I have just visited a maker of survey instruments who sells through dealers to forest-fire services and mountain search teams. They want a fixed-wing reconnaissance drone, 200 a year, that sends live daylight and thermal pictures and also maps the ground below.

**Cameras, supplied by them**
- Daylight module, 36 mm square and 66 long; thermal module, 21 mm square and 66 long.
- These two must look from straight ahead to straight down, and to both sides, without running into a stop on the way round.
- Mapping camera, 50 x 56 x 40 mm with a 46 mm lens, 260 g, looking down.

**Flying**
- At least 2.5 hours at about 70 km/h, and 100 km/h into wind.
- Gusts and turns up to 4 g.
- −10 to +40 °C, light rain.

**Start and landing**
- Their catapult stays. It tows with a 5 mm cord loop, pulls up to 500 N and takes aircraft up to 12 kg.
- There is no runway, net or trained pilot at the other end, only rough grass. The cameras stand 20 g.
- If the main battery or the flight electronics fail, it must still come down gently.

**Size and handling**
- Span under 3 m, the size limit of European class C3.
- Everything packs into cases no longer than 1.7 m.
- One person makes it ready in ten minutes.
- Dealers have hand tools only. They must be able to change a wing or the propeller themselves.
- Dealers stock chargers for six-cell lithium-ion packs, 21.6 V.

**Price**
The dealer should pay about 15,000 euros without cameras. That leaves the maker about 6,000 euros for parts and labour. How it is made, and by whom, is open.

---

**What catapult, air and landing ask**

I size for the catapult's 12 kg and aim for 10. At 4 g the wings lift 12 × 9.81 × 4 = 471 N. I take 110 km/h for the air loads, a little above the asked speed; the dynamic pressure is then 572 Pa. The launch pulls 500 N on one hook. The landing has to spare cameras that sit at the front.

**A flying wing, pushed from behind**

A tail on a boom would trim more easily, but it is one more joint and long piece to pack, and it strikes rough grass first. I choose a swept flying wing of 2.8 m span, with chords of 445 mm at the centre and 220 at the tip. Its 0.93 m² needs a lift coefficient of only 0.55 at 70 km/h and 12 kg. The sweep puts the elevons about 0.45 m behind the balance point.

A pusher propeller leaves the nose to the cameras. Its blades fold for the case and the landing.

**Down without a runway**

Lifting rotors would land it anywhere. But 12 kg on four 0.4 m rotors takes about 1.2 kW even ideally, and the motors ride along as dead weight. A parachute and an airbag with all their gear weigh about 0.7 kg. An annular canopy of 1.8 m with a drag coefficient of 2.2 gives √(2 × 118 / (1.225 × 2.2 × 2.54)) = 5.9 m/s at 12 kg.

On a skid that gives 20 mm, this means 89 g. An airbag 180 mm deep, of which 150 is used, brings it to a mean of 12 g. If its force rises evenly it peaks at 24, so the bag needs vents that keep the force level; they aren't specified yet. The bag sits under the balance point, and three bridle legs hang the aircraft level above it.

At 110 km/h a full canopy would pull 3.2 kN. The light aircraft slows while it fills, so I take half: 1,600 N, or 16 g at 10 kg. Two 4 mm aluminium lugs round the joiner's sleeve share it. The pull is mostly aft, 25 mm above the sleeve's axis, and a bolt 35 mm ahead keeps each lug from turning. That bolt takes 800 × 25 / 35 = 571 N, which bends the lug's 16 mm wide arm with 571 × 22 / 171 = 73 MPa. The ring round the sleeve is only 3.9 mm wide and still has to be worked out.

A spring of 15 N throws the pack out. Turning an 18 mm latch finger from under that costs 0.3 × 15 × 18 = 81 N mm of friction, and the servo is rated for 120. A recovery unit with its own cells drives latch and airbag, and acts if the autopilot falls silent.

**Skins in minutes, not hours**

Glass laminate would be stiffer and lighter. But each aircraft has 18 skins and covers; at an hour of hand work each, that is 18 hours, or at 50 euros an hour some 900 of the 6,000 euros. I vacuum-form polycarbonate, 0.8 mm on the wings and 1.1 on the centre section, over simple tools with 5° skirts that are trimmed off.

Thin plastic buckles. Spruce stringers 3 by 5 mm divide most of the skin between spar and rear web into lanes about 35 mm wide, which hold to 4 × 0.9 × 2350 × (0.8/35)² = 4.4 MPa. Without them the skin would have to be about 4 mm thick.

Polycarbonate also grows more than wood, by about 60 millionths per kelvin, so elastic glue joins them.

Bending goes into carbon strips of 8 by 1.2 mm. Outboard of the joiner they see about 80 N m along the sweep, over 40 mm of height, or 208 MPa. The skin follows their strain to about 3.8 MPa, under the lanes' 4.4; the wider lanes outboard are still to be worked out. Ribs, webs and bulkheads are laser-cut plywood, which needs no tooling, and frames round openings are printed.

Fins, turret barrel and ball may still touch the ground. They are injection-moulded in PC-ABS, barrel and ball mostly with 1° of draft. Six mouldings are the dearest tooling here, and I keep the moulds to those.

**A wing that one person slides on**

A 20 by 16 mm carbon tube carries both wings. Even with the whole half-lift acting to the centre line, 146 N m on 464 mm³ gives 315 MPa. The tube fits closely. A dowel in a slot sets the incidence, and an 8 mm lock pin sits in an 8.5 mm bore with one M4 screw across it. The nine-pin socket floats, and the plug mates as the wing slides home.

**Elevons**

At full throw and 110 km/h an elevon asks about 0.25 × 572 × 0.0239 × 0.0575 = 0.2 N m. Servo arm and horn are both 28 mm, so the servo sees the same; it is rated at 0.3 and peaks at 0.65. A fabric strip along the lower skin is hinge and seal in one.

**Cameras in the nose**

A ball under the belly would lie where the airbag and tow loop work. In the nose, roll about the flight axis plus tilt covers ahead, down and both sides. The 66 mm modules with their frame and board lead to a 120 mm ball.

Roll is endless, on a slip ring. Turning about 0.9 kg to 120°/s in 0.1 s takes some 0.04 N m, against 0.15 rated. Tilt runs from 20° above ahead to 100° below. The ball needs about 0.01 N m to speed up and as much for 3 mm of imbalance, against 0.04 rated. At 4 g the imbalance asks 0.05, within the 0.07 peak. Both motors drive directly, so no gear play shakes the picture.

The roll bearings stand only 13 mm apart. A side push on the ball is multiplied by 135/13 at the front one, so about 220 N reaches its static limit of 2.3 kN.

**Drive and balance**

At a glide ratio of 15, 10 kg at 20 m/s needs 131 W; at 60 % efficiency and with 20 W of electronics that is 11 A. A 33 Ah pack lasts three hours. At 100 km/h and 12 kg I reckon on a glide ratio of 10 and a propeller efficiency of 65 %: 503 W, or 0.78 N m at 6,200 rpm. The motor is rated at 0.85, with 40 A. An almost empty pack gives about 18 V under load, and a winding of 300 rpm/V would need 6,200 / 300 = 20.7 V before any losses. I take 400 rpm/V: with a tenth lost in motor and controller, it still turns at 0.9 × 18 × 400 = 6,480 rpm. Then (503 / 0.9 + 20) / 18 = 32 A flow, too much for a 30 A fuse. Loaded to three quarters, the fuse has to be 32 / 0.75 = 43 A, so the pack has one of 50 A. At launch the pack gives 48 A for five seconds and this winding takes 64 A, hence the 80 A controller. The motor hangs on an aluminium cross, with cooling air from a scoop passing between the arms.

The pack lies behind the wing tube and brings the balance to z 555, 28 mm ahead of the mean chord's quarter point, a margin of 8 %.

**Hook, wires and hoses**

The tow loop has 7.5 mm between belly and hook lip. The 3 mm stainless hook bends at its 15 mm neck with 500 × 12.5 / 112.5 = 56 MPa. A plywood keel leads the pull into the belly and two bulkheads.

Battery and motor leads stay in the tail, away from most signals. Servo leads pass holes in the ribs, video runs in coax from the turret's board on, and two short hoses join the pitot tube to its sensor.

**Closing it up, and getting back in**

Most of the inside is bonded and screwed into the lower skins first. The upper ones close it, and two panels under the wing stubs follow. Battery, parachute, radio and mapping camera each have their own way out. The autopilot is reached only with parachute tub and mapping camera removed, which I accept for fewer openings.

**Against the brief**

- Span under 3 m: met, 2.8 m.
- Mass for the catapult: met on the estimate, about 10 kg.
- Cases of 1.7 m: met; a wing is 1.47 m long.
- 21.6 V pack: met.
- Camera sizes and view: met, with 20° and 10° to spare.
- 2.5 hours: 3.0 to an empty pack if the glide ratio holds; to be flown.
- 70 km/h: to be flown.
- 100 km/h: not shown. At 12 kg the sums give 6,480 rpm against 6,200 on an almost empty pack, under 5 % to spare on guessed losses, glide ratio and propeller efficiency. The drive has to be measured at 18 V, then flown.
- 4 g: tube and strips see 315 and 208 MPa, where such carbon bears 600 or more; the bonded wing is to be proof-loaded.
- Tow loop and 500 N: the loop fits and the hook holds, at 56 MPa against about 205 at yield; the formed belly round it wants a pull test.
- 20 g: 16 at the canopy, by estimate; 12 at the ground only with the right vents. These have to be sized, then drop-tested. The airbag must keep the turret off the ground.
- Coming down after a failure: provided for; to be tested.
- Heat: with rigid glue the skins would ripple some 30 K above bonding temperature. Elastic glue helps; to be tested in sun.
- Cold: not shown. 2.5 hours take 27.5 of the 33 Ah, and cells give less at −10 °C; the pack has to be measured there, and may have to start warm.
- Light rain: to be tested. The servo-arm slots stay open, and the tail has a drain; the wings need drains too, which aren't in the model yet.
- Ten minutes: two wings with two lock screws, and the battery under a hatch with four; to be timed.
- Dealer repairs: met; wings, fins and blades come off with hand tools.
- Price: not costed; parts, labour and a share of the six moulds have to be added up against the 6,000 euros before release. Formed skins, laser-cut plywood and bought drives serve it.

The weakest places are the thin shells round the bridle lugs and tail lug, and the wing joint as the canopy opens. There I estimate 2.6 mm of gap at a plug that engages 3.5. Both need pull tests before the first flight.

design.py (build123d, millimetres) builds the pieces and their assembly, and ends with product, the parts list, where each made piece names the folder of its shop programs. Part 1 of 4:

FILE: design.py
"""Tailless camera aircraft, nose down as it is carried: x to the right wing, y to the aircraft's top, z aft from the nose tip."""
from functools import cache
from math import atan2, comb, copysign, cos, degrees, hypot, pi, radians, sin, sqrt, tan

from build123d import *


RIGHT, LEFT, TOP, BELLY = 1, -1, 1, -1
HANDS = (RIGHT, LEFT)
BASE = (Align.CENTER, Align.CENTER, Align.MIN)
CUT = Mode.SUBTRACT
TAPER, PIN_TAPER, SHUT_OFF = 1, 0.6, 3  # draft of the mouldings, of their holes, and where the halves of a mould meet
INSIDE_R = 1  # of the mouldings' inside corners
INSERT_L, INSERT_OVER = 4, 1  # brass heat-set inserts, and their holes over the thread

# Wing
TIP_X, ROOT_X = 1400, 186
APEX_Z, TIP_Z = 175, 900
CENTRE_CHORD, TIP_CHORD = 445, 220
SWEEP = (TIP_Z - APEX_Z) / TIP_X
AIRFOIL = {TOP: (0, 3.5, 9.5, 11.9, 4.6, 0), BELLY: (0, 2.9, 3.4, 3.3, 4.2, 0)}  # control heights in % of the chord
EDGE_HALF = 0.7  # half the trailing edge
SKIN, SHELL = 0.8, 1.1
SEAM, HATCH_SEAM = 0.4, 0.5
SKIRT, DRAFT, OVERRUN = 8, tan(radians(5)), 1.002  # the forming tools run on past the chord plane and the trailing edge
STUB_EDGE = (0.9991, 0.9)  # the stubs' tools end short of it, and the sheet wraps round
FIN_T = 6
PANEL_X = (ROOT_X + SEAM, TIP_X - FIN_T)
ELEVON_X, ELEVON_GAP = (935, 1350), 2.2
HINGE_AT, SPAR_AT, WEB_AT = 0.78, 0.25, 0.73  # parts of the chord
HINGE_GAP = {BELLY: 0.6, TOP: 3}  # to each side of the hinge line

# Pod: z, half width, top, belly, fullness above and below, blend into the wing above and below
POD = [(202, 60, 60, 60, 2, 2, 0, 0), (228, 60, 60, 60, 2, 2, 0, 0), (290, 59, 68, 62, 2.5, 2.3, 24, 14), (400, 59, 76, 64.5, 3, 2.8, 34, 16),
       (480, 59, 77, 64.5, 3, 2.8, 34, 16), (560, 59, 76, 60, 3, 2.8, 22, 11), (650, 57, 74, 48, 3, 2.8, 0, 0), (735, 53, 69, 41.5, 3, 3, 0, 0),
       (810, 47, 59, 35.7, 3, 3, 0, 0), (885, 39, 45, 30, 2.4, 2.8, 0, 0), (942, 28.5, 38, 20, 2.3, 2.6, 0, 0), (996, 28.5, 38, 20, 2.3, 2.6, 0, 0)]
POD_Z = (POD[0][0], POD[-1][0])
RECESS_Z, RECESS_Y, RECESS_R = (229, 430), -19, 3
STUB_SEAM_X, STUB_SEAM_Z = 72, 568

# Wing structure
PLY, GLUE = 3, 0.08
ROOT_RIB_T, JOINER_RIB_T, TIP_RIB_T = 4, 9, 6
SPAR_X = (PANEL_X[0] + ROOT_RIB_T, PANEL_X[1] - TIP_RIB_T)
CAP_W, CAP_T = 8, 1.2
RIB_X = {"joiner": 385, "inner": 570, "middle": 750, "elevon": ELEVON_X[0] - PLY / 2, "outer": 1066, "closing": ELEVON_X[1] + PLY / 2}
RIB_HOLES, LANES, TRAILING_AT = (0.09, 0.385, 0.485, 0.585), (0.335, 0.435, 0.535, 0.635), 0.86  # parts of the chord
STRINGER_W, STRINGER_H, OUTBOARD_X = 3, 5, RIB_X["joiner"] + JOINER_RIB_T / 2
STRINGERS = {"Nose": ((0.14,), SPAR_X[0], 1330), "Root": (LANES, SPAR_X[0], 204), "Long": (LANES[::3], OUTBOARD_X, 1075), "Middle": (LANES[1:3], OUTBOARD_X, 645),
             "Outer": (RIB_HOLES[2:3], RIB_X["outer"] - 4, 350)}  # parts of the chord, inner end, length
TENONS = {SPAR_AT: 20, WEB_AT: 8}  # through the root rib
LAP, LAP_T, STUB_LAP_X, POD_LAP_Z = 12, 0.8, (66, 164), (652, 930)  # the joining strips behind the seams
STUB_RIB_X, STUB_END_X = 97, ROOT_X - ROOT_RIB_T
JOINER_D, JOINER_Y, JOINER_Z, SLEEVE_D, SLEEVE_END_X = 20, 5, 495, 22, 404
POD_RIB_X, POD_RIB_H, POD_RIB_T, POD_RIB_TAB = 55, 36, 6, 10
LOCK_D, LOCK_X, LOCK_Y, LOCK_Z, LOCK_BLOCK, LOCK_RISE = 8, 174, 12, 432, (22, 16, 16), 14
LOCK_HOLE, LOCK_BORE = 4.5, 8.5
LOCK_PIN = [(0, -9), (3, -9), (3.97, -8), (3.97, 16.4), (7, 16.4), (7, 18.4), (0, 18.4)]
DOWEL_D, DOWEL_Y, DOWEL_Z, DOWEL_FLOAT = 6, 1.5, 600, 1
PLUG_Y, PLUG_Z, PLUG_SIZE, PLUG_FLANGE, PLUG_BACK, SOCKET_BACK = 3, 540, (20, 10), (31, 12.5), 10, 14

# Fins, elevons and their servos
FIN_H, FIN_ROOT_Z, FIN_TIP_Z = 122, (932, 1117), (1061, 1105)
FIN_SINK, FIN_NUT = 2.5, [(1.5, -1), (4.5, -1), (4.5, 0), (2.1, 0), (2.1, 5), (1.5, 5)]
FIN_BULGE, FIN_WALL, FIN_POCKETS = (2.7, 1.8), 3.2, [(908, 929), (941, 961), (969, 989), (1001, 1034), (1046, 1070)]
FIN_SCREWS, FIN_PIN = [(935, 4), (995, 5), (1040, 3)], (965, 5)  # z and y
ELEVON_WEB_AT, STRIP_W, STRIP_T, THROW = 0.835, 16, 0.3, 22
ELEVON_ENDS = (ELEVON_X[0] + ELEVON_GAP, ELEVON_X[1] - ELEVON_GAP)
SERVO_X, SERVO_Z, SERVO_SCREWS = 1019, 834, (17, 42)
SERVO_SIZE, SERVO_FLOOR, SERVO_LUGS, SERVO_SHAFT = (35, 30, 10), 1.2, 40, -7.5
SERVO_COVER, SERVO_POSTS = ((984, 1052), (801, 869)), 28
SERVO_FRAME, SADDLE_H = (-52, 41), 9
SERVO_MID = SERVO_FLOOR + SERVO_SIZE[2] / 2
ARM_X, ARM_R, ARM_T, CLEVIS_L, CLEVIS_THREAD = 20.5, 28, 2, 18, 7

# Covers and hatches: x range, z range
WING_COVER, STUB_COVER = ((197, 315), (451, 567)), ((-178, -112), (299, 414))
COVER_EDGE, FRAME_LAP, FRAME_LEDGE, FRAME_T, CORNER_R = 5, 3.5, 9, 5.8, 1.4
BATTEN_Z, BATTEN_PITCH, BATTEN_SCREWS, SINK_SHEET = 525, 17.5, 6, 1
PATCH_AT, PATCH_SIZE, PATCH_TURN, PATCH_HOLE = (650, 655), (78, 72), 27, 56
CHUTE_HATCH, BATTERY_HATCH, CUSHION_DOOR = ((-44, 44), (321, 478)), ((-44, 44), (500, 832)), ((-44, 44), (515, 666))
END_SEAM, HATCH_TAPER_Z, HATCH_LOW_Y, HATCH_LAP, GASKET_T, GASKET_FREE = 1.2, 740, 49, 7, 1, 1.5
HATCH_SCREWS, BOSS_D, SILL_Y = [(0, 504.5), (0, 825), (49.5, 650), (-49.5, 650)], 8, (67, 42)
RAIL_Y, RAIL_Z, RAIL_T = 38, (514, 724), 8
RIM_LAP, RIM_LEDGE, RIM_T, CUSHION_RIM_T, CATCH_SIZE, CATCH_IN = 6, 2.5, 5, 8.5, (8, 3), 7.5
CUSHION_BACK, SCOOP_BACK = ((509, -42), (672, -24)), ((858, 39.5), (928, 21))  # z and y at both ends of the frames' flat backs
EJECTOR_Z, EJECTOR_T, EJECTOR_LIFT, SPRING_SEAT = sum(CHUTE_HATCH[1]) / 2, 1.6, 38, 5
GUIDE_D, GUIDE_L, GUIDE_BOSS, GUIDE_RIB, GUIDE_PITCH, SHOE = 3, 12, 7, (1.6, 10), 76, (24, 2.4)
SPRING_D, SPRING_WIRE, SPRING_COILS, SPRING_FREE, SPRING_FITTED = 60, 1.8, 3, 115, 20  # 15 N under the packed parachute, 9 N at the upper stop
TUB_Y, TUB_WALL, TUB_FLANGE, TUB_LEDGE, TUB_PLAY, RIM_Y, PAD_Y, PAD = 14, 1.6, 1.7, 3, 0.4, 46, 52, 10
TUB_RIMS = ((59, (300, 352)), (62.5, (300, 500)))  # height and reach of the steps of its rim
TUB_FLOOR, TUB_HALF, EJECTOR_INSET = TUB_Y + TUB_WALL, CHUTE_HATCH[0][1] - TUB_LEDGE - TUB_PLAY, TUB_LEDGE + 2 * TUB_PLAY + TUB_WALL
TUB_SCREWS = [(x - a * (TUB_LEDGE + PAD / 2), z - b * (TUB_LEDGE + PAD / 2)) for a, x in zip((-1, 1), CHUTE_HATCH[0]) for b, z in zip((-1, 1), CHUTE_HATCH[1])]
LATCH_Z, LATCH_Y, FINGER_Y, FINGER_R, LATCH_CASE, LATCH_LUGS = 313, 51, 59, 18, (-17, 6), (-20.5, 9.5)
BRIDLE_D, BRIDLE_NOTCH, EYE_D, EYE_MOUTH = 3, (41, 452), 6, 8
LUG_T, LUG_W, LUG_RING, LUG_RISE, LUG_BOLT = 4, 16, 30, 25, 35
LUG_X, TAIL_EYE_Y, TAIL_BOLTS = STUB_RIB_X + (ROOT_RIB_T + LUG_T) / 2, 60, [(9, 36), (-9, 36)]
HINGE_RISE, LEAF_T, HINGE_SCREWS, HATCH_OPEN, KEEPER_W = 2.5, 1.2, [(5.5, 9), (-5.5, 9)], 183.2, 14

# Camera recess
PANEL, PANEL_T, BAY = ((-44, 44), (235, 421)), 2, ((-35, 35), (248, 406))
LENS_Z, LENS_D = 281, 46
LENS_RING = [(17, -1.5), (24.5, -1.5), (25.5, -0.5), (25.5, 0), (22.9, 0), (22.9, 2.5), (20.1, 2.5), (20.1, 0.5), (17, 0.5)]
KNOBS, PANEL_SCREWS = [(x, 414) for x in (41, -41)], [(x, 240.5) for x in (39, -39)]
BAY_FRAME, BAY_FRAME_T = ((-53, 53), (234, 425)), 5
DAMPER_D, DAMPER_NECK, DAMPER_LIP, DAMPER_H = 10, 7, 2.5, 8
TRAY_MOUNTS = [(x, z) for x in (45, -45) for z in (254, 398)]
BAY_Y = RECESS_Y + SHELL + BAY_FRAME_T
TRAY_T = 3
CAMERA_Y = BAY_Y + DAMPER_LIP
TRAY_Y = CAMERA_Y + TRAY_T
CAMERA_SIZE, CAMERA_PLATE, CAMERA_WINDOW, PLATE_BOLTS = (50, 56, 40), (68, 60), ((-25.5, 25.5), (252, 329)), (60, 32)
CAMERA_SCREWS = [(x, z) for x in (20, -20) for z in (23, -23)]
PILOT_Z, PILOT_SIZE = 366, (44, 15, 68)
RECOVERY_Z, RECOVERY_SIZE, RECOVERY_SINK, RECOVERY_SCREWS, TRAY_NOTCH = 360, (54, 7, 52), 1.5, [(21, -19), (-21, 19)], ((-34, -10), (390, 420))
SWITCH_AT, SWITCH_SCREWS = (78, 267), 17
PITOT_X, PITOT_Y, PITOT_Z, PITOT_D = -174, 3.5, (222, 296), 4
HOLDER_L, NIPPLE_L = 12, 7

# Inside the pod
BULKHEAD_Z = {"hook": 444, "joiner": JOINER_Z + SLEEVE_D / 2, "battery": 729, "tail": 840}  # front faces
BATTERY_SIZE, BATTERY_Y, BATTERY_Z, BATTERY_CHAMFER, BATTERY_PAD = (82, 88, 216), -23, 513, 12, (76, 30, 3)
STRAP_Z, STRAP_W, STRAP_T = (528, 690), 20, 1.2
TAB_W, SHELF_Y, SHELF_HALF, SHELF_WINDOW = 24, -5, 34, 44
LOOM_WINDOW = ((24, 49), (-29, -8))  # passes a Nano-Fit 2x6 plug, 16 x 6.5, either way up
POWER_Z, POWER_SIZE, POWER_HOLES, POWER_LIFT, BOARD_T = 780, (62, 84), (54, 76), 8, 1.6
POWER_LEADS, LEAD_HOLE = [(-16, 35), (-2, 35)], 4.4
SHEET_T, BEND_R = 2, 2
HOOK_Z, HOOK_T, HOOK_BOLTS, KEEL_T, KEEL_Y, KEEL_TAB = BULKHEAD_Z["hook"] + PLY, 3, [(12, -48), (44, -48)], 6, -37, (-56, -42)
HOOK = [(5, -40), (51, -40), (51, -57), (20, -57), (20, -72), (31, -72), (31, -78), (10, -78), (5, -68)]  # behind the bulkhead, and y

# Tail
SINK_Z, SINK_W, SINK_FIN, SINK_GROOVE, SINK_H = (680, 770), 22, 1.5, 3.625, 3
SINK_BASE, SINK_BASE_Z = (40, 3), (674, 824)
ESC_Z, ESC_SIZE, ESC_FLANGE, ESC_SCREWS = 796, (28, 52, 12), 2, [(17, 20), (-17, -20)]
MOTOR_Y, MOUNT_Z, MOUNT_T, MOTOR_D, MOTOR_L, MOTOR_PCD, SHAFT_D = 9, 936, 8, 42, 54, 25, 6
INLET, SCOOP_Y, SCOOP_WALL, SCOOP_FOOT = ((-17, 17), (868, 918)), 62, 1.2, 10  # cooling air for the motor
MOUNT_HUB_R, MOUNT_ARM, MOUNT_ARM_AT, BULLET_R, BULLET_RING = 16.5, 11, 50, 17.5, 3.5
MOUNT_BUSH = [(1.7, -1.2), (2.95, -1.2), (2.95, GLUE), (4.5, GLUE), (4.5, 0.9), (1.7, 0.9)]
YOKE_Z, YOKE_SIZE, YOKE_FLOOR, YOKE_SCREWS = 1002, (60, 18, 10), 1.5, 13
ROTOR_L = YOKE_Z - MOUNT_Z - MOUNT_T
PIVOT_R, ROOT_W, ROOT_PLAY, ROOT_T, PROP_R, PROP_TURN = 22, 8, 0.08, 7, 215, 28
PIVOT_Z = YOKE_FLOOR + ROOT_T / 2 + 0.05
BLADE = [(40, 7.8, 7, 10), (58, 18, 5, 32), (85, 34, 4, 31), (120, 40, 3.2, 24), (160, 33, 2.4, 18), (195, 22, 1.6, 15), (PROP_R, 11, 1, 14)]  # radius, chord, thickness, pitch angle
SPINNER = [(0, -3), (2.7, -3), (SHAFT_D / 2, -2.7), (SHAFT_D / 2, 0), (12, 0), (12, 8), (10.8, 15), (7, 20), (2.5, 24), (0, 24)]
SPINNER_SEAT = 4

# Turret; half sections are lists of radius and z
ROLL, TILT, TILT_RANGE = -148, -60, (-100, 20)
TIGHT = 0.005  # on the radius of a bearing seat
BALL_Z, BALL_R, BALL_WALL, BALL_SIDE, BALL_FACE = 60, 60, 2.2, 44, -46
BARREL_R, BARREL_WALL, BARREL_Z, NECK_R, BACK_Z = 65, 2.4, (45, 125, 160, 182), 56, (166, 170)
NOSE_R, NOSE_SLOTS, NOSE_SLOT = 64.7, range(22, 39, 4), (1.8, 40)
CHEEK_X, CHEEK_W, CHEEK_Z, PLATE_T = (45, 49.5, 57.5), 60, (41, 161), 1.5
BRIDGE_Z, LOOM_PORT_Z, LOOM_PORT_D, BOSS_R = 104, 142, 14.7, 3.2
TONGUE_T, TONGUE_H, TONGUE_PLAY = 1, 2, 0.1  # the lap in the seams of barrel and ball
PLATE_SCREWS = [(z, y) for z in (47, 155) for y in (26.5, -26.5)]
COLLAR = [(42, 198), (59.5, 198), (60, 198.5), (60, 202), (58.65, 202), (58.65, 221.5), (58.15, 222), (57, 222), (57, 203), (42, 203)]
REAR_RING = [(57, 175), (58.5, 175), (59, 175.5), (59, 196), (58.5, 196.5), (57.5, 196.5), (57.5, 192.5), (57, 192.5)]
HOUSING = [(16.3, 177), (18.5, 177), (19, 177.5), (19, 192.5), (57.45, 192.5), (57.45, 195.5), (29.5, 195.5), (29.5, 217.5), (29, 218), (24.3, 218),
           (24, 217.7), (24, 202), (22, 202), (22, 199.3), (16.3, 199.3), (16 - TIGHT, 199), (16 - TIGHT, 192), (14.5, 192), (14.5, 186), (16 - TIGHT, 186), (16 - TIGHT, 177.3)]
ROLL_SHAFT = [(4, 167), (7.5, 167), (7.95, 167.5), (7.95, 170), (22, 170), (22, 175), (11.5, 175), (11.5, 179), (10 - TIGHT, 179),
              (10 - TIGHT, 210), (9.3, 210), (9.3, 212), (10 - TIGHT, 212), (10 - TIGHT, 216.4), (9.4, 217), (7, 217), (7, 199), (4, 199)]
SPACER = [(10.05, 0.5), (10.5, 0), (11.7, 0), (11.7, 1), (14.3, 1), (14.3, 5), (11.7, 5), (11.7, 6), (10.05, 6)]  # its rim centres it in the housing
ROLL_BEARING_Z, STATOR_Z, MAGNET_Z, NUT_Z, END_CAP_Z = (179, 192), 202, 210, 212.5, 218
DAMPER_R, FLANGE_R, END_CAP_R, SLIP_SCREW_R, CAP_PORT_R = 48, 17, 26.7, 9.3, 19.5
TILT_D, TILT_SCREW_R, CUP_SCREW_R, FRAME_X, FRAME_Y, FRAME_Z, FRAME_R = 35, 10, 13.5, 29, 30, 26, 18
FRAME_TIE = (10, 20)  # z and y
CAP_PINS_AT, SPIGOT_D, CUP_SEAT, LOOM_GROOVE = 22.5, 12, 10, 4
WINDOW_HALF, WINDOW_Z, WINDOW_R, WELL_NOTCH = 28, 108.5, 20, (7, 5.4)
STOP_R, STOP_D, STOP_L, STOP_X, STOP_PLAY, STOP_AT = 24.5, 3, 12, 53.5, 0.3, sum(TILT_RANGE) / 2
SEAL_X, SEAL_CORD, HUB_GAP, HUB_PAD, TRUNNION_SCREW_R = 41.6, 1.5, 0.4, (4.4, 52), 12
BEARING_CUP = [(4.5, -1.3), (5, -1.8), (5.7, -1.8), (SPIGOT_D / 2 - 0.02, -1.5), (SPIGOT_D / 2 - 0.02, 0), (17.5, 0), (17.5, 14.5), (17, 15), (10.8, 15), (10.5 - TIGHT, 14.7), (10.5 - TIGHT, CUP_SEAT),
               (9, CUP_SEAT), (9, 2), (5, 2), (4.5, 1.5)]
TRUNNION = [(5.5, -2.5), (15, -2.5), (15, 0), (7.2, 0), (7.2, 4.8), (6 - 2 * TIGHT, 4.8), (6 - 2 * TIGHT, 11), (5.5, 11.5), (4, 11.5), (4, -1)]  # the bearing floats on it
DAY_Y, DAY_D, THERMAL_Y, THERMAL_D = -13, 32, 20, 22
EYE_SCREWS = [(9, DAY_Y), (-9, DAY_Y), (6.5, THERMAL_Y), (-6.5, THERMAL_Y)]
GIMBAL_SIZE, GIMBAL_HOLES, GIMBAL_LIFT, BALL_MOUNTS, BALL_SCREWS = (40, 42), (32, 14), 8, (41, 52), (52, 98)


def chord(x):
    return CENTRE_CHORD + (TIP_CHORD - CENTRE_CHORD) * abs(x) / TIP_X


def chord_z(x, part):
    return APEX_Z + SWEEP * abs(x) + part * chord(x)


def airfoil_poles(x, side, depth, land=SKIN):
    """Control points of one face of the wing at x, depth under the outside."""
    nose, tail = chord_z(x, 0) + depth * hypot(1, SWEEP), chord_z(x, 1)
    return [Vector(x, side * (h * chord(x) / 100 + EDGE_HALF * k / 5 - (0, *[depth] * 4, min(depth, land))[k]), nose + (tail - nose) * k * (k - 1) / 20) for k, h in enumerate(AIRFOIL[side])]


def wing_point(x, z, side, depth=0.0):
    poles = airfoil_poles(x, side, depth)
    t = sqrt((z - poles[0].Z) / (poles[-1].Z - poles[0].Z))
    return Vector(x, sum(comb(5, k) * t**k * (1 - t) ** (5 - k) * p.Y for k, p in enumerate(poles)), z)


def on_wing(x, z, side, depth=0.0):
    """A place on the wing, its z pointing out of the skin."""
    at = wing_point(x, z, side, depth)
    spanwise, aft = wing_point(x + 0.1, z, side, depth) - at, wing_point(x, z + 0.1, side, depth) - at
    return Plane(at, spanwise, aft.cross(spanwise) * side).location


def skirted(curve, side, skirt=SKIRT):
    """Half a section, closed by a drafted skirt beyond the chord plane."""
    a, b = curve @ 0, curve @ 1
    lean = Vector(b.X - a.X, 0, b.Z - a.Z).normalized() * skirt * DRAFT
    corners = [b, Vector(b.X, -side * skirt, b.Z) + lean, Vector(a.X, -side * skirt, a.Z) - lean, a]
    return Wire([curve, *(Edge.make_line(p, q) for p, q in zip(corners, corners[1:]))])


def run_on(poles, t):
    """The same curve, drawn only as far as t, short of its end or past it."""
    return [sum((p * comb(n, k) * t**k * (1 - t) ** (n - k) for k, p in enumerate(poles[:n + 1])), Vector()) for n in range(len(poles))]


@cache
def wing_body(x0, x1, side, depth=0.0, overrun=OVERRUN, land=SKIN):
    return Solid.make_loft([skirted(Edge.make_bezier(*run_on(airfoil_poles(x, side, depth, land), overrun if depth else 1)), side) for x in (x0, x1)], ruled=True)


def pod_row(z):
    """The pod's sizes at z, on curves through its rows that never overshoot them."""
    k = max(0, min(len(POD) - 2, sum(row[0] <= z for row in POD) - 1))
    rates = [[(v - u) / (b[0] - a[0]) for u, v in zip(a, b)] for a, b in zip(POD, POD[1:])]
    slopes = [rates[0], *([2 * p * q / (p + q) if p * q > 0 else 0 for p, q in zip(a, b)] for a, b in zip(rates, rates[1:])), rates[-1]]
    h = POD[k + 1][0] - POD[k][0]
    t = (z - POD[k][0]) / h
    return [(1 + 2 * t) * (1 - t) ** 2 * a + t * (1 - t) ** 2 * h * p + t * t * (3 - 2 * t) * b + t * t * (t - 1) * h * q for a, b, p, q in zip(POD[k], POD[k + 1], slopes[k], slopes[k + 1])]


def pod_curve(z, side, depth=0.0):
    """The top or the belly of the pod across z, from right to left."""
    _, half, *sizes = pod_row(z)
    high, full, blend = sizes[side == BELLY::2]
    foot = blend * (0.42 if side == TOP else 0.5) - 0.5

    def spot(turn):
        reach = (abs(cos(turn)) ** full + abs(sin(turn)) ** full) ** (-1 / full)
        rise = reach * sin(turn)
        return Vector((half + blend * (1 - rise) ** 5) * reach * cos(turn), side * (foot + (high - foot) * rise), z)

    turns = [k * pi / 20 for k in range(21)]
    ways = [(spot(t + 0.001) - spot(t - 0.001)) / 0.002 for t in turns]
    points = [spot(t) + Vector(-way.Y, way.X).normalized() * side * depth for t, way in zip(turns, ways)]
    return Edge.make_spline(points, [ways[0], ways[-1]], parameters=turns, scale=False)


@cache
def pod_body(side, depth=0.0):
    first, last = POD_Z[0] - 80, POD_Z[1] + 80
    return Solid.make_loft([skirted(pod_curve(first + (last - first) * k / 40, side, depth), side, SKIRT + 2) for k in range(41)])


def block(xs, ys, zs):
    return Solid.make_box(*(max(v) - min(v) for v in (xs, ys, zs)), Plane((min(xs), min(ys), min(zs))))


def plan(y):
    """A sketch plane whose two axes are x and z; its normal points to the belly."""
    return Plane.XZ.offset(-y)


def profile(x):
    """A sketch plane whose two axes are z and y; its normal points to the left."""
    return Plane.ZY.offset(-x)


@cache
def recess(depth=0.0):
    """What the camera recess takes out of the belly."""
    (z0, z1), y = (RECESS_Z[0] - depth, RECESS_Z[1] + depth), RECESS_Y + depth
    with BuildPart() as cutter:
        with BuildSketch(profile(0)) as side_view:
            Polygon((z0, y), (z0 - 60 * DRAFT, y - 60), (z1 + 60 * DRAFT, y - 60), (z1, y), align=None)
            fillet(side_view.vertices().group_by(Axis.Y)[-1], RECESS_R + depth)
        extrude(amount=100, both=True)
    return cutter.part


@cache
def centre_body(side, depth=0.0):
    """Pod and wing stubs as one solid, a little longer and wider than the shells."""
    pod = pod_body(side, depth)
    if side == BELLY:
        pod = (pod - recess(depth)).solid()
        pod = pod.fillet(RECESS_R - depth, pod.faces().sort_by(SortBy.AREA).filter_by(GeomType.BSPLINE)[-1].inner_wires()[0].edges())
    return (pod + [wing_body(hand * 54, hand * (ROOT_X + 6), side, depth, *STUB_EDGE) for hand in (RIGHT, LEFT)]).solid()


@cache
def centre_shell(side):
    return (centre_body(side) & block((-ROOT_X, ROOT_X), (side * GLUE, side * 100), (POD_Z[0] + GLUE, POD_Z[1] - GLUE))) - centre_body(side, SHELL)


@cache
def wing_room(hand, side):
    return wing_body(hand * (ROOT_X - 6), hand * (TIP_X + 6), side, SKIN)


@cache
def wing_shell(hand, side):
    return (wing_body(hand * PANEL_X[0], hand * (PANEL_X[1] - GLUE), side) & block((0, hand * 2 * TIP_X), (side * GLUE, side * 100), (0, 2 * TIP_Z))) - wing_room(hand, side)


def on_pod(x, z, side, depth=0.0):
    """A place on the pod, its z pointing out of the shell."""
    at, out = max(pod_body(side, depth).faces().sort_by(SortBy.AREA)[-1].find_intersection_points(Axis((x, 0, z), (0, side, 0))), key=lambda hit: hit[0].Y * side)
    out = out * copysign(1, out.Y * side)
    return Plane(at, Vector(out.Y, -out.X) * side, out).location


def pod_width(y, z, depth=0.0):
    return max(hit.X for hit, _ in pod_body(TOP if y >= 0 else BELLY, depth).find_intersection_points(Axis((0, y, z), (1, 0, 0))))


@cache
def pod_outline(*zs):
    """The sketch of a flat piece that fits inside the pod at each of these z."""
    halves = []
    for side in (TOP, BELLY):
        wall, curve = pod_body(side, SHELL).faces().sort_by(SortBy.AREA)[-1], pod_curve(zs[0], side, SHELL)
        ways = [Vector((curve @ (k / 24)).X, (curve @ (k / 24)).Y).normalized() for k in range(1, 24)]
        halves.append([way * (min(max(hit.dot(way) for hit, _ in wall.find_intersection_points(Axis((0, 0, z), way))) for z in zs) - GLUE) for way in ways])
    return between(*halves)


def between(top, belly):
    """The sketch between two curves through points."""
    with BuildSketch() as sketch:
        with BuildLine():
            Spline(*top)
            Spline(*belly)
            Line(top[0], belly[0])
            Line(top[-1], belly[-1])
        make_face()
    return sketch.sketch


def grown(area, by):
    return [(low - by, high + by) for low, high in area]


def patch(area, by=0.0):
    """The plan of a cover, made larger by so much all round."""
    (x0, x1), (z0, z1) = grown(area, by)
    with BuildSketch() as sketch:
        with Locations(((x0 + x1) / 2, (z0 + z1) / 2)):
            RectangleRounded(x1 - x0, z1 - z0, max(CORNER_R + by, CORNER_R))
    return sketch.sketch


def upright(sketch, y0=-100, y1=100):
    """A plan drawn out from y0 to y1."""
    return Compound([Solid.extrude(plan(y0) * face, (0, y1 - y0, 0)) for face in sketch.faces()])


def half_section(points):
    with BuildSketch(Plane.XZ) as sketch:
        Polygon(*points, align=None)
    return sketch.sketch


def drill(places, d, depth, above=0.0):
    """Holes that go in against each place's z."""
    add([place * Solid.make_cylinder(d / 2, depth + above, Plane.XY.offset(-depth)) for place in places], mode=CUT)


def taper_pins(places, d, length):
    """Drafted rounds that widen along each place's z."""
    return [place * Solid.make_cone(d / 2, d / 2 + length * tan(radians(TAPER)), length) for place in places]


def cored(places, d, depth):
    """Moulded holes, d across at the mouth, that go in against each place's z."""
    add([place * Solid.make_cone(d / 2 - depth * tan(radians(PIN_TAPER)), d / 2, depth, Plane.XY.offset(-depth)) for place in places], mode=CUT)


def ring_of(r, count=4, start=45):
    return [(r * cos(radians(start + 360 * k / count)), r * sin(radians(start + 360 * k / count))) for k in range(count)]


def corners(size):
    return [(a * size[0] / 2, b * size[1] / 2) for a in (1, -1) for b in (1, -1)]


def facing(at, way):
    return Plane(at, (0, 1, 0) if way[0] else (1, 0, 0), way).location


def cut_from(shell, keep=None, cuts=None, holes=()):
    """A piece of a formed skin: its outline and cut-outs in plan, and holes (place, diameter) square to the skin."""
    with BuildPart() as skin:
        add(shell)
        if keep:
            add(upright(keep), mode=Mode.INTERSECT)
        if cuts:
            add(upright(cuts), mode=CUT)
        if holes:
            add([place * Solid.make_cylinder(d / 2, 12, Plane.XY.offset(-8)) for place, d in holes], mode=CUT)
    return skin.part


# Places on the wings

def inside(x, part, side):
    return wing_point(x, chord_z(x, part), side, SKIN)


def along_hinge(hand, x, z, lift):
    """A frame on the inside of the lower skin: x along the elevon hinge, y forward, z up."""
    way = ((inside(hand * TIP_X, HINGE_AT, BELLY) - inside(hand * ROOT_X, HINGE_AT, BELLY)) * hand).normalized()
    skin = Plane(on_wing(hand * x, z, BELLY, SKIN))
    up = (way * skin.z_dir.dot(way) - skin.z_dir).normalized()
    return Plane(skin.origin + up * lift, way, up).location


def hinge_seat(hand):
    return along_hinge(hand, sum(ELEVON_X) / 2, chord_z(sum(ELEVON_X) / 2, HINGE_AT), STRIP_T / 2 + 0.03)


def servo_seat(hand):
    return along_hinge(hand, SERVO_X, SERVO_Z, 0.2)


def arm_seat(hand):
    return servo_seat(hand) * Pos(hand * ARM_X, SERVO_SHAFT, SERVO_MID)


def horn_seat(hand):
    """On the hinge line, in the plane of the servo arm: arm, rod and horn make a parallelogram."""
    to_hinge = (arm_seat(hand).inverse() * hinge_seat(hand)).position
    return arm_seat(hand) * Pos(0, to_hinge.Y, to_hinge.Z)


def rod_ends(hand):
    """The two clevis pins, each with its z toward the other."""
    a, b = ((seat(hand) * Pos(0, 0, ARM_R)).position for seat in (arm_seat, horn_seat))
    return [Plane(p, arm_seat(hand).x_axis.direction, q - p).location for p, q in ((a, b), (b, a))]


def servo_screws(hand):
    return [on_wing(p.X, p.Z, BELLY) for p in ((servo_seat(hand) * Pos(*at)).position for at in corners(SERVO_SCREWS))]


def servo_cover_screws(hand):
    return [on_wing(p.X, p.Z, TOP) for p in ((servo_seat(hand) * Pos(x, y, 24)).position for x, y in ring_of(SERVO_POSTS, 2, 90))]


def servo_cover_area(hand):
    return sorted(hand * x for x in SERVO_COVER[0]), SERVO_COVER[1]


def cover_screws(area):
    (x0, x1), (z0, z1) = grown(area, -COVER_EDGE)
    sides = [(x, z) for x in (x0, x1) for z in (z0, (z0 + z1) / 2, z1)]
    return [on_wing(x, z, BELLY) for x, z in sides + [((x0 + x1) / 2, z) for z in (z0, z1) if area == WING_COVER]]


def batten_screws():
    return [on_wing(sum(WING_COVER[0]) / 2 + BATTEN_PITCH * (k - (BATTEN_SCREWS - 1) / 2), BATTEN_Z, BELLY) for k in range(BATTEN_SCREWS)]


def elevon_plan(hand, ends, shift):
    """All that lies behind the hinge line moved aft by shift."""
    run = shift * hypot(1, (chord_z(TIP_X, HINGE_AT) - chord_z(0, HINGE_AT)) / TIP_X)
    with BuildSketch() as sketch:
        Polygon(*[(hand * x, chord_z(x, HINGE_AT) + run) for x in ends], *[(hand * x, chord_z(x, 1) + 5) for x in ends[::-1]], align=None)
        fillet(sketch.vertices(), 1.6)
    return sketch.sketch


def slot_at(place, length, width):
    """The plan of a slot along a linkage."""
    way = place.y_axis.direction
    with BuildSketch() as sketch:
        with Locations((place.position.X, place.position.Z)):
            SlotOverall(length, width, rotation=degrees(atan2(way.Z, way.X)))
    return sketch.sketch


def wing_trim(hand, side):
    with BuildSketch() as cuts:
        add(elevon_plan(hand, ELEVON_X, -HINGE_GAP[side]))
        if side == TOP:
            add(patch(servo_cover_area(hand)))
        elif hand == RIGHT:
            add(patch(WING_COVER))
            with Locations(PATCH_AT):
                Circle(PATCH_HOLE / 2)
    return {"cuts": cuts.sketch, "holes": [(place, 2.4) for place in servo_screws(hand) if side == BELLY]}


def elevon_trim(hand, side):
    return {"keep": elevon_plan(hand, ELEVON_ENDS, HINGE_GAP[side]), "cuts": slot_at(horn_seat(hand) * Pos(0, -25, 10), 22, 3.2) if side == TOP else None}


def servo_cover_trim(hand):
    return {"cuts": slot_at(arm_seat(hand) * Pos(0, 0, 21), 29, 4.8), "holes": [(place, 2.4) for place in servo_cover_screws(hand)]}


def cover_trim(area):
    return {"holes": [(place, 2.4) for place in cover_screws(area) + batten_screws() * (area == WING_COVER)]}


def lid(shell, area, ends=HATCH_SEAM):
    """The piece of a skin that fills one of its openings."""
    return shell & block(grown(area, -HATCH_SEAM)[0], (-100, 100), grown(area, -ends)[1])


# Wing skins

def make_right_upper_skin():
    return cut_from(wing_shell(RIGHT, TOP), **wing_trim(RIGHT, TOP))


def make_right_lower_skin():
    return cut_from(wing_shell(RIGHT, BELLY), **wing_trim(RIGHT, BELLY))


def make_left_upper_skin():
    return cut_from(wing_shell(LEFT, TOP), **wing_trim(LEFT, TOP))


def make_left_lower_skin():
    return cut_from(wing_shell(LEFT, BELLY), **wing_trim(LEFT, BELLY))


def make_right_elevon_top():
    return cut_from(wing_shell(RIGHT, TOP), **elevon_trim(RIGHT, TOP))


def make_right_elevon_bottom():
    return cut_from(wing_shell(RIGHT, BELLY), **elevon_trim(RIGHT, BELLY))


def make_left_elevon_top():
    return cut_from(wing_shell(LEFT, TOP), **elevon_trim(LEFT, TOP))


def make_left_elevon_bottom():
    return cut_from(wing_shell(LEFT, BELLY), **elevon_trim(LEFT, BELLY))


def make_right_servo_cover():
    return cut_from(lid(wing_shell(RIGHT, TOP), servo_cover_area(RIGHT)), **servo_cover_trim(RIGHT))


def make_left_servo_cover():
    return cut_from(lid(wing_shell(LEFT, TOP), servo_cover_area(LEFT)), **servo_cover_trim(LEFT))


def make_wing_cover():
    return cut_from(lid(wing_shell(RIGHT, BELLY), WING_COVER), **cover_trim(WING_COVER))


def stub_body(depth):
    return wing_body(*grown(STUB_COVER, 30)[0], BELLY, depth)


def make_stub_cover():
    """It carries the radio, and gives its heat to the airstream."""
    return cut_from(lid(stub_body(SHELL - SINK_SHEET) - stub_body(SHELL), STUB_COVER), **cover_trim(STUB_COVER))


def frame_back(area):
    return Plane(on_wing(sum(area[0]) / 2, sum(area[1]) / 2, BELLY)).offset(-SHELL - FRAME_T)


def cover_frame(area, depth):
    """The ledge under a root cover"""
    with BuildPart() as frame:
        add(upright(patch(area, FRAME_LAP), -20, 0))
        add(upright(patch(area, -FRAME_LEDGE)), mode=CUT)
        split(bisect_by=frame_back(area))
        add(wing_body(*grown(area, 10)[0], BELLY, depth + 0.02), mode=Mode.INTERSECT)
        drill(cover_screws(area), 1.75, 8)
        add(frame_back(area).to_local_coords(frame.part.solid()), mode=Mode.REPLACE)
    return frame.part


def make_wing_cover_frame():
    return cover_frame(WING_COVER, SKIN)


def make_stub_cover_frame():
    return cover_frame(STUB_COVER, SHELL)


def make_cover_batten():
    """Stiffens the wing cover, behind its row of screws."""
    with BuildPart() as batten:
        add(block(grown(WING_COVER, -FRAME_LEDGE - 1)[0], (-20, 0), (BATTEN_Z - 4, BATTEN_Z + 4)))
        split(bisect_by=frame_back(WING_COVER))
        add(wing_room(RIGHT, BELLY), mode=Mode.INTERSECT)
        drill(batten_screws(), 1.75, 8)
        add(frame_back(WING_COVER).to_local_coords(batten.part.solid()), mode=Mode.REPLACE)
    return batten.part


def make_compass_patch():
    with BuildPart() as film:
        with BuildSketch():
            RectangleRounded(*PATCH_SIZE, 2)
        extrude(amount=0.3)
    return film.part


def tip_fin(hand):
    """Moulded; its root is cored from the side that lies on the tip rib."""
    x = TIP_X - FIN_T / 2
    with BuildPart() as fin:
        with BuildSketch(profile(0)):
            with BuildLine():
                faces = [Bezier(*[(p.Z, p.Y) for p in airfoil_poles(x, side, 0)]) for side in (TOP, BELLY)]
                Line(faces[0] @ 1, faces[1] @ 1)
            make_face()
        extrude(amount=FIN_T / 2, both=True)
        for y, (z0, z1), bulge in zip((0, FIN_H), (FIN_ROOT_Z, FIN_TIP_Z), FIN_BULGE):
            with BuildSketch(plan(y)):
                with BuildLine():
                    for face in HANDS:
                        Bezier((0, z0), (face * bulge, z0), (face * bulge, (z0 + z1) / 2), (face * 0.5, z1))
                    Line((0.5, z1), (-0.5, z1))
                make_face()
        loft()
        with BuildSketch(profile(-hand * FIN_T / 2)) as pockets:
            for ends in FIN_POCKETS:
                Polygon(*[(z, wing_point(x, z, side, FIN_WALL).Y) for side in (BELLY, TOP) for z in ends[::-side]], align=None)
            fillet(pockets.vertices(), 1.5)
        extrude(amount=hand * (FIN_WALL - FIN_T), taper=2 * TAPER, mode=CUT)
        screws, pin = ([facing((hand * FIN_T / 2, y, z), (hand, 0, 0)) for z, y in spots] for spots in (FIN_SCREWS, [FIN_PIN]))
        drill(pin, 3.2, FIN_T)
        drill(screws, 3.6, FIN_T)
        drill(screws, 6.5, FIN_SINK)
    return fin.part


def make_right_fin():
    return tip_fin(RIGHT)


def make_left_fin():
    return tip_fin(LEFT)


# Joining strips, lapped over both halves from inside

def nose_seat(hand):
    """A frame on the leading edge, its x outward and its z ahead."""
    return Plane((0, 0, APEX_Z), (hand, 0, SWEEP), (hand * SWEEP, 0, -1))


def nose_body(hand, xs, depth):
    sections = []
    for x in (xs[0] - 30, xs[1] + 30):
        top, belly = (Edge.make_bezier(*run_on(airfoil_poles(hand * x, side, depth), 0.45)) for side in (TOP, BELLY))
        sections.append(nose_seat(hand).to_local_coords(Wire([top, Edge.make_line(top @ 1, belly @ 1), belly])))
    return Solid.make_loft(sections, ruled=True)


def nose_strip(hand, xs, skin):
    reach, stretch = LAP + skin, hypot(1, SWEEP)
    with BuildPart() as strip:
        add(block((xs[0] * stretch + reach * SWEEP + 0.5, xs[1] * stretch - 0.5), (-30, 30), (-reach, 0)))
        add(nose_body(hand, xs, skin + GLUE), mode=Mode.INTERSECT)
        add(nose_body(hand, xs, skin + GLUE + LAP_T), mode=CUT)
    return strip.part


def make_right_nose_strip():
    return nose_strip(RIGHT, SPAR_X, SKIN)


def make_left_nose_strip():
    return nose_strip(LEFT, SPAR_X, SKIN)


def make_right_stub_strip():
    return nose_strip(RIGHT, STUB_LAP_X, SHELL)


def make_left_stub_strip():
    return nose_strip(LEFT, STUB_LAP_X, SHELL)


def flank_body(hand, inset):
    """The side of the pod along its seam, so far inside the shell."""
    sections, (first, last) = [], grown([POD_LAP_Z], 14)[0]
    for z in (first + (last - first) * k / 18 for k in range(19)):
        wall = Edge.make_spline([(hand * (pod_width(y, z, SHELL) - inset), y, z) for y in ((LAP + 3) * k / 3 for k in range(-3, 4))])
        back = [wall @ 1, Vector(0, LAP + 5, z), Vector(0, -LAP - 5, z), wall @ 0]
        sections.append(Wire([wall, *(Edge.make_line(p, q) for p, q in zip(back, back[1:]))]))
    return Solid.make_loft(sections)


def pod_strip(hand):
    with BuildPart() as strip:
        add(block((hand * 15, hand * 70), (-LAP, LAP), POD_LAP_Z))
        add(flank_body(hand, GLUE), mode=Mode.INTERSECT)
        add(flank_body(hand, GLUE + LAP_T), mode=CUT)
    return strip.part


def make_right_pod_strip():
    return pod_strip(RIGHT)


def make_left_pod_strip():
    return pod_strip(LEFT)


def butt_strap_seat(hand):
    a, b = (wing_point(hand * x, STUB_SEAM_Z, BELLY, SHELL + GLUE) for x in (STUB_SEAM_X, STUB_END_X))
    way, up = (b - a).normalized(), -Plane(on_wing((a.X + b.X) / 2, STUB_SEAM_Z, BELLY)).z_dir
    return Plane((a + b) / 2, way, up - way * up.dot(way)).offset(PLY / 2 + GLUE).location


def make_butt_strap():
    """Behind the cross seam under each stub."""
    return make_block(STUB_END_X - STUB_SEAM_X - 1, STRIP_W, PLY)


# Ribs, spars and webs

def room(spots, side):
    """The nearest height of the skin's inside over these (x, z), less the glue line."""
    return side * (min(side * wing_point(x, z, side, SKIN if x > ROOT_X else SHELL).Y for x, z in spots) - GLUE)


def rib_outline(x, t, z0=None, z1=None):
    z0, z1 = z0 or chord_z(x, 0.015), z1 or chord_z(x, 0.94)
    zs = [z0 + (z1 - z0) * (k / 16) ** 1.8 for k in range(17)]
    return between(*([(z, room([(x - t / 2, z), (x + t / 2, z)], side)) for z in zs] for side in (TOP, BELLY)))


def rib_hole(x, part):
    """The middle of the wing's section, and the radius of a lightening hole there."""
    top, belly = (inside(x, part, side) for side in (TOP, BELLY))
    return (top + belly) / 2, round((top.Y - belly.Y) / 2 - 4.5)


def lighten(x, parts):
    for middle, r in (rib_hole(x, part) for part in parts):
        with Locations((middle.Z, middle.Y)):
            Circle(r, mode=CUT)


def crossing(part, width, t=PLY):
    """The length of the slot that a swept strip needs in a sheet that it crosses."""
    slope = (chord_z(TIP_X, part) - chord_z(0, part)) / TIP_X
    return width * hypot(1, slope) + t * slope + 2 * GLUE


def rib_thickness(x):
    return JOINER_RIB_T if x == RIB_X["joiner"] else PLY


def behind_strip(x):
    return chord_z(x, 0) + (LAP + SHELL + SEAM) * hypot(1, SWEEP)


def wing_rib(x, holes=RIB_HOLES, closes=False):
    """Halved over spar and rear web, and notched for the caps and the stringers; a rib beside the elevon runs on to close the wing."""
    spar, web, t = rib_hole(x, SPAR_AT)[0], rib_hole(x, WEB_AT)[0], rib_thickness(x)
    with BuildPart() as rib:
        with BuildSketch(profile(0)):
            add(rib_outline(x, t, behind_strip(x + t / 2), None if closes else web.Z + crossing(WEB_AT, PLY, t) / 2 - GLUE))
            for middle, part in ((spar, SPAR_AT), (web, WEB_AT)):
                with Locations((middle.Z, middle.Y - 20)):
                    Rectangle(crossing(part, PLY, t), 40, mode=CUT)
            with Locations(*[(spar.Z, inside(x, SPAR_AT, side).Y) for side in (TOP, BELLY)]):
                Rectangle(crossing(SPAR_AT, CAP_W, t), 2 * CAP_T + 0.6, mode=CUT)
            for part in (part for parts, start, length in STRINGERS.values() for part in parts if start < x < start + length * web_seat(RIGHT, part).x_axis.direction.X):
                with Locations(*[(chord_z(x, part), inside(x, part, side).Y) for side in (TOP, BELLY)]):
                    Rectangle(crossing(part, STRINGER_W, t), 2 * STRINGER_H + 1, mode=CUT)
            lighten(x, holes)
            if x == RIB_X["joiner"]:
                with Locations((JOINER_Z, JOINER_Y)):
                    Circle(SLEEVE_D / 2 + GLUE, mode=CUT)
        extrude(amount=t / 2, both=True)
    return rib.part


def make_joiner_rib():
    return wing_rib(RIB_X["joiner"], RIB_HOLES[:1] + RIB_HOLES[2:])


def make_inner_rib():
    return wing_rib(RIB_X["inner"])


def make_middle_rib():
    return wing_rib(RIB_X["middle"])


def make_elevon_rib():
    return wing_rib(RIB_X["elevon"], closes=True)


def make_outer_rib():
    return wing_rib(RIB_X["outer"], RIB_HOLES[1::2])


def make_closing_rib():
    return wing_rib(RIB_X["closing"], (), closes=True)


def make_root_rib():
    x = SPAR_X[0] - ROOT_RIB_T / 2
    with BuildPart() as rib:
        with BuildSketch(profile(0)):
            add(rib_outline(x, ROOT_RIB_T))
            for z, y, d in ((JOINER_Z, JOINER_Y, SLEEVE_D), (LOCK_Z, LOCK_Y, LOCK_D), (DOWEL_Z, DOWEL_Y, DOWEL_D)):
                with Locations((z, y)):
                    Circle(d / 2 + 0.05, mode=CUT)
            with Locations((PLUG_Z, PLUG_Y)):
                Rectangle(PLUG_SIZE[0] + 0.2, PLUG_SIZE[1] + 0.2, mode=CUT)
            for part, high in TENONS.items():
                with Locations((chord_z(x, part), rib_hole(SPAR_X[0], part)[0].Y)):
                    Rectangle(crossing(part, PLY, ROOT_RIB_T), high + 2 * GLUE, mode=CUT)
        extrude(amount=ROOT_RIB_T / 2, both=True)
    return rib.part

def make_stub_end_rib():
    """The joiner places the wing and the dowel in its slot sets the incidence; lock pin and plug have play."""
    with BuildPart() as rib:
        with BuildSketch(profile(0)):
            add(rib_outline(ROOT_X - ROOT_RIB_T / 2, ROOT_RIB_T))
            for z, y, d in ((JOINER_Z, JOINER_Y, SLEEVE_D + 0.1), (LOCK_Z, LOCK_Y, LOCK_BORE)):
                with Locations((z, y)):
                    Circle(d / 2, mode=CUT)
            with Locations((DOWEL_Z, DOWEL_Y)):
                SlotCenterToCenter(2 * DOWEL_FLOAT, DOWEL_D + 0.1, mode=CUT)
            with Locations((PLUG_Z, PLUG_Y)):
                Rectangle(PLUG_FLANGE[0] + 1, PLUG_FLANGE[1] + 1, mode=CUT)
        extrude(amount=ROOT_RIB_T / 2, both=True)
    return rib.part


def make_socket_plate():
    """Sets the flanges of the DE-9 pair 6.4 apart."""
    with BuildPart() as plate:
        with BuildSketch(profile(0)):
            RectangleRounded(PLUG_FLANGE[0] + 14, PLUG_FLANGE[1] + 5, 2)
            Rectangle(PLUG_SIZE[0], PLUG_SIZE[1] + 0.6, mode=CUT)
        extrude(amount=PLY / 2, both=True)
    return plate.part


def make_stub_rib():
    with BuildPart() as rib:
        with BuildSketch(profile(0)):
            add(rib_outline(STUB_RIB_X, ROOT_RIB_T, behind_strip(STUB_RIB_X + ROOT_RIB_T / 2)))
            lighten(STUB_RIB_X, (0.12, 0.48, 0.73))
            for z, d in ((JOINER_Z, SLEEVE_D + 0.1), (JOINER_Z - LUG_BOLT, 4.1)):
                with Locations((z, JOINER_Y)):
                    Circle(d / 2, mode=CUT)
            with Locations((STUB_SEAM_Z, wing_point(STUB_RIB_X, STUB_SEAM_Z, BELLY, SHELL).Y)):
                Rectangle(STRIP_W + 0.6, 2 * PLY + 2.4, mode=CUT)
        extrude(amount=ROOT_RIB_T / 2, both=True)
    return rib.part


def make_tip_rib():
    with BuildPart() as rib:
        with BuildSketch(profile(0)):
            add(rib_outline(SPAR_X[1] + TIP_RIB_T / 2, TIP_RIB_T))
            with Locations(*FIN_SCREWS):
                Circle(FIN_NUT[3][0] + 0.1, mode=CUT)
            with Locations(FIN_PIN):
                Circle(3.1 / 2, mode=CUT)
        extrude(amount=TIP_RIB_T / 2, both=True)
    return rib.part


def web_seat(hand, part):
    """A frame on the chord plane at the centre line, its x outward along that part of the chord, its y up."""
    way = Vector(hand * TIP_X, 0, chord_z(TIP_X, part) - chord_z(0, part)).normalized()
    return Plane((0, 0, chord_z(0, part)), way, way.cross(Vector(0, 1, 0))).location


def web_edge(part, ends, side, width=PLY):
    """Both ends of a web's upper or lower edge, in its seat."""
    seat = Plane(web_seat(RIGHT, part))
    runs = [(x + way * (width / 2 * seat.x_dir.Z + GLUE)) / seat.x_dir.X for x, way in zip(ends, (1, -1))]
    return [Vector(run, room([(p.X, p.Z) for p in (seat.from_local_coords((run, 0, w * width / 2)) for w in (1, -1))], side)) for run in runs]


def web(part, ends, cap=0.0, ribs=()):
    top, belly = ([p - Vector(0, side * cap) for p in web_edge(part, ends, side, CAP_W if cap else PLY)] for side in (TOP, BELLY))
    with BuildPart() as strip:
        with BuildSketch():
            Polygon(*belly, *top[::-1], align=None)
            if part in TENONS:
                with Locations((top[0].X, rib_hole(ends[0], part)[0].Y)):
                    Rectangle(2 * (top[0].X - web_edge(part, PANEL_X, TOP)[0].X), TENONS[part])
            for x in ribs:
                with Locations((x / web_seat(RIGHT, part).x_axis.direction.X, rib_hole(x, part)[0].Y + 20)):
                    Rectangle(crossing(part, rib_thickness(x)), 40, mode=CUT)
        extrude(amount=PLY / 2, both=True)
    return strip.part


def make_spar():
    return web(SPAR_AT, SPAR_X, CAP_T, RIB_X.values())


def make_rear_web():
    return web(WEB_AT, SPAR_X, ribs=RIB_X.values())


def make_trailing_web():
    return web(TRAILING_AT, (SPAR_X[0], RIB_X["elevon"] - PLY / 2))


def make_elevon_web():
    return web(ELEVON_WEB_AT, ELEVON_ENDS)


def stringer_seats(kind, hand, side):
    """The wing cover's frame takes the place of the lower root stringers on the right."""
    parts, start, _ = STRINGERS[kind]
    edges = [(part, *web_edge(part, (start, SPAR_X[1]), side, STRINGER_W)) for part in parts if (kind, hand, side) != ("Root", RIGHT, BELLY)]
    return [web_seat(hand, part) * Pos(a - Vector(0, side * STRINGER_H / 2)) * Rot(0, 0, degrees(atan2(b.Y - a.Y, b.X - a.X))) for part, a, b in edges]


def stringer(kind):
    with BuildPart() as strip:
        Box(STRINGERS[kind][2], STRINGER_H, STRINGER_W, align=(Align.MIN, Align.CENTER, Align.CENTER))
    return strip.part


def make_nose_stringer():
    return stringer("Nose")


def make_root_stringer():
    return stringer("Root")


def make_long_stringer():
    return stringer("Long")


def make_middle_stringer():
    return stringer("Middle")


def make_outer_stringer():
    return stringer("Outer")


def cap_seat(hand, side):
    a, b = web_edge(SPAR_AT, SPAR_X, side, CAP_W)
    return web_seat(hand, SPAR_AT) * Pos((a + b) / 2 - Vector(0, side * CAP_T / 2)) * Rot(0, 0, degrees(atan2(b.Y - a.Y, b.X - a.X)))


def make_spar_cap():
    a, b = web_edge(SPAR_AT, SPAR_X, TOP, CAP_W)
    return make_block(int(b.X - a.X), CAP_T, CAP_W)


def elevon_end(x):
    with BuildPart() as rib:
        with BuildSketch(profile(0)):
            add(rib_outline(x, PLY, chord_z(x, ELEVON_WEB_AT) + crossing(ELEVON_WEB_AT, PLY) / 2, chord_z(x, 0.95)))
        extrude(amount=PLY / 2, both=True)
    return rib.part


def make_elevon_inner_end():
    return elevon_end(ELEVON_ENDS[0] + PLY / 2)


def make_elevon_outer_end():
    return elevon_end(ELEVON_ENDS[1] - PLY / 2)


# Wing lock and elevon linkage

def make_lock_pin():
    with BuildPart() as pin:
        revolve(half_section(LOCK_PIN), Axis.Z)
        Cylinder(LOCK_HOLE / 2, LOCK_D, rotation=(0, 90, 0), mode=CUT)
    return pin.part


def make_lock_block():
    with BuildPart() as lock:
        with Locations((LOCK_RISE - LOCK_BLOCK[0] / 2, 0)):
            Box(*LOCK_BLOCK)
        with Locations((0, 0, LOCK_BLOCK[2] / 2)):
            CounterSinkHole(LOCK_BORE / 2, LOCK_BORE / 2 + 0.5, counter_sink_angle=90)
        drill([facing((LOCK_RISE, 0, 0), (1, 0, 0))], 4, LOCK_BLOCK[0])
    return lock.part


def make_servo_frame():
    """Its ends are bonded over the two long stringers."""
    with BuildPart() as frame:
        extrude(patch(((-13, 13), SERVO_FRAME)), amount=SADDLE_H)
        with BuildSketch(Plane.YZ):  # its ends rise with the skin
            for end in SERVO_FRAME:
                Polygon((copysign(SERVO_SCREWS[1] / 2 + 3, end), 0), (end, 0), (end, 1), align=None)
        extrude(amount=SERVO_SIZE[0], both=True, mode=CUT)
        with Locations((0, 0, SERVO_MID - 1)):
            Box(SERVO_SIZE[0], SERVO_LUGS + 7, SADDLE_H, align=BASE, mode=CUT)
        for seat in stringer_seats("Long", RIGHT, BELLY):
            run = (servo_seat(RIGHT).inverse() * seat).x_axis
            ends = [run.intersect(Plane.YZ.offset(x)) for x in (-13, 13)]
            ys, high = sorted(end.Y for end in ends), max(end.Z for end in ends) + STRINGER_H / 2
            add(block((-14, 14), grown([ys], STRINGER_W / 2 + 0.2)[0], (-1, high + GLUE)), mode=CUT)
        with Locations((0, 0, SERVO_FLOOR)):
            Box(SERVO_SIZE[0], SERVO_SIZE[1] + 0.4, SERVO_SIZE[2], align=BASE, mode=CUT)
        with Locations(*corners(SERVO_SCREWS), *ring_of(SERVO_LUGS / 2, 2, 90)):
            Hole(1.75 / 2)
        for screw in (Plane(servo_seat(RIGHT).inverse() * place).offset(-SKIN - 0.2) for place in servo_cover_screws(RIGHT)):  # posts under the cover
            top = Plane((0, screw.origin.Y, screw.origin.Z), (1, 0, 0), (0, screw.z_dir.Y, screw.z_dir.Z))
            add(block((-4, 4), (top.origin.Y - 3.3, top.origin.Y + 3.3), (0, 40)).split(top, Keep.BOTTOM))
            drill([top.location], 1.75, 7)
    return frame.part


def make_horn():
    seat = Plane(horn_seat(RIGHT))
    spots = [seat.from_local_coords((0, -aft, 0)) for aft in (16.2, 33.5)]
    heel, toe = (seat.to_local_coords(wing_point(p.X, p.Z, BELLY, SKIN + GLUE)) for p in spots)
    with BuildPart() as horn:
        with BuildSketch(Plane.YZ):
            Polygon((heel.Y, heel.Z), (heel.Y, 13), (2.2, ARM_R - 2.4), (-1.6, ARM_R + 2.9), (toe.Y, 11), (toe.Y, toe.Z), align=None)
            with Locations((0, ARM_R)):
                Circle(3.5)
                Circle(2.05 / 2, mode=CUT)
        extrude(amount=ARM_T / 2, both=True)
    return horn.part


def make_horn_cheek():
    seat = Plane(horn_seat(RIGHT))
    spots = [seat.from_local_coords((0, -aft, 0)) for aft in (16.5, 36)]
    points = [seat.to_local_coords(wing_point(p.X, p.Z, side, SKIN + 2 * GLUE)) for side in (BELLY, TOP) for p in spots[::side]]
    with BuildPart() as cheek:
        with BuildSketch(Plane.YZ):
            Polygon(*[(min(p.Y, -16.5), p.Z) for p in points], align=None)
        extrude(amount=PLY / 2, both=True)
    return cheek.part


def rod_length():
    a, b = rod_ends(RIGHT)
    return round((a.position - b.position).length) - 2 * (CLEVIS_L - CLEVIS_THREAD + 1)


def make_pushrod():
    with BuildPart() as rod:
        Cylinder(2.5 / 2, rod_length(), align=BASE)
    return rod.part


def make_hinge_strip():
    return make_block(round((ELEVON_ENDS[1] - ELEVON_ENDS[0]) / hinge_seat(RIGHT).x_axis.direction.X) - 12, STRIP_W, STRIP_T)


# Centre shells and hatches

@cache
def mount_screws(side):
    """Where the motor mount's screws pass the tail fairing."""
    return [on_pod(x, MOUNT_Z + MOUNT_T / 2, side) for x in (19, -19)]


@cache
def hatch_screws():
    return [on_pod(x, z, TOP) for x, z in HATCH_SCREWS]


@cache
def hatch_hinge():
    return Pos(on_pod(0, CHUTE_HATCH[1][1], TOP).position) * Pos(0, HINGE_RISE)


def hinge_screws():
    return [hatch_hinge() * facing((x, LEAF_T - HINGE_RISE, z), (0, 1, 0)) for x, z in HINGE_SCREWS]


@cache
def scoop_screws():
    return [on_pod(0, z, TOP) for z in grown(INLET, SCOOP_FOOT / 2 + 1)[1]]


@cache
def door_catches():
    return [on_pod(0, z, BELLY, SHELL) * facing((0, 0, -GLUE), (0, 0, -1)) for z in grown(CUSHION_DOOR, -CATCH_IN)[1]]


def switch_screws():
    return [on_wing(*SWITCH_AT, BELLY) * Pos(*at) for at in ring_of(SWITCH_SCREWS / 2, 2, 90)]


def battery_hatch_plan(wider=0.0, longer=0.0):
    """The opening; toward the tail its sides follow a level line."""
    (_, half), (front, rear) = BATTERY_HATCH
    zs = [rear - (rear - HATCH_TAPER_Z) * k / 4 for k in (3, 2, 1, 0)]
    side = [(half, front - longer), (half, HATCH_TAPER_Z), *[(pod_width(HATCH_LOW_Y, z), z) for z in zs[:-1] + [rear + longer]]]
    with BuildSketch() as sketch:
        Polygon(*[(x + wider, z) for x, z in side], *[(-x - wider, z) for x, z in side[::-1]], align=None)
        ends = sketch.vertices().group_by(Axis.Y)
        fillet(ends[0] + ends[-1], CORNER_R)
    return sketch.sketch


def tail_ring_screws():
    return [on_pod(x, POD_Z[1] - 4.5, BELLY) for x in (19, -19)]


def top_trim():
    with BuildSketch() as cuts:
        add([patch(CHUTE_HATCH), battery_hatch_plan(), patch(INLET)])
        with Locations(*[(hand * LUG_X, JOINER_Z) for hand in HANDS]):
            SlotCenterToCenter(LUG_W, LUG_T + 1, rotation=90)
        with Locations((0, BULKHEAD_Z["tail"] + PLY + LUG_T / 2)):
            SlotCenterToCenter(LUG_W, LUG_T + 1)
        with Locations(*[(hand * LOCK_X, LOCK_Z) for hand in HANDS]):
            Circle(4)
    pitot = facing((PITOT_X, PITOT_Y, chord_z(PITOT_X, 0)), (0, 0, -1))
    holes = ((mount_screws(TOP), 6), (hatch_screws()[2:], BOSS_D + 0.5), (hinge_screws() + scoop_screws(), 2.4), ([pitot], PITOT_D + 0.2))
    return {"cuts": cuts.sketch, "holes": [(place, d) for places, d in holes for place in places]}
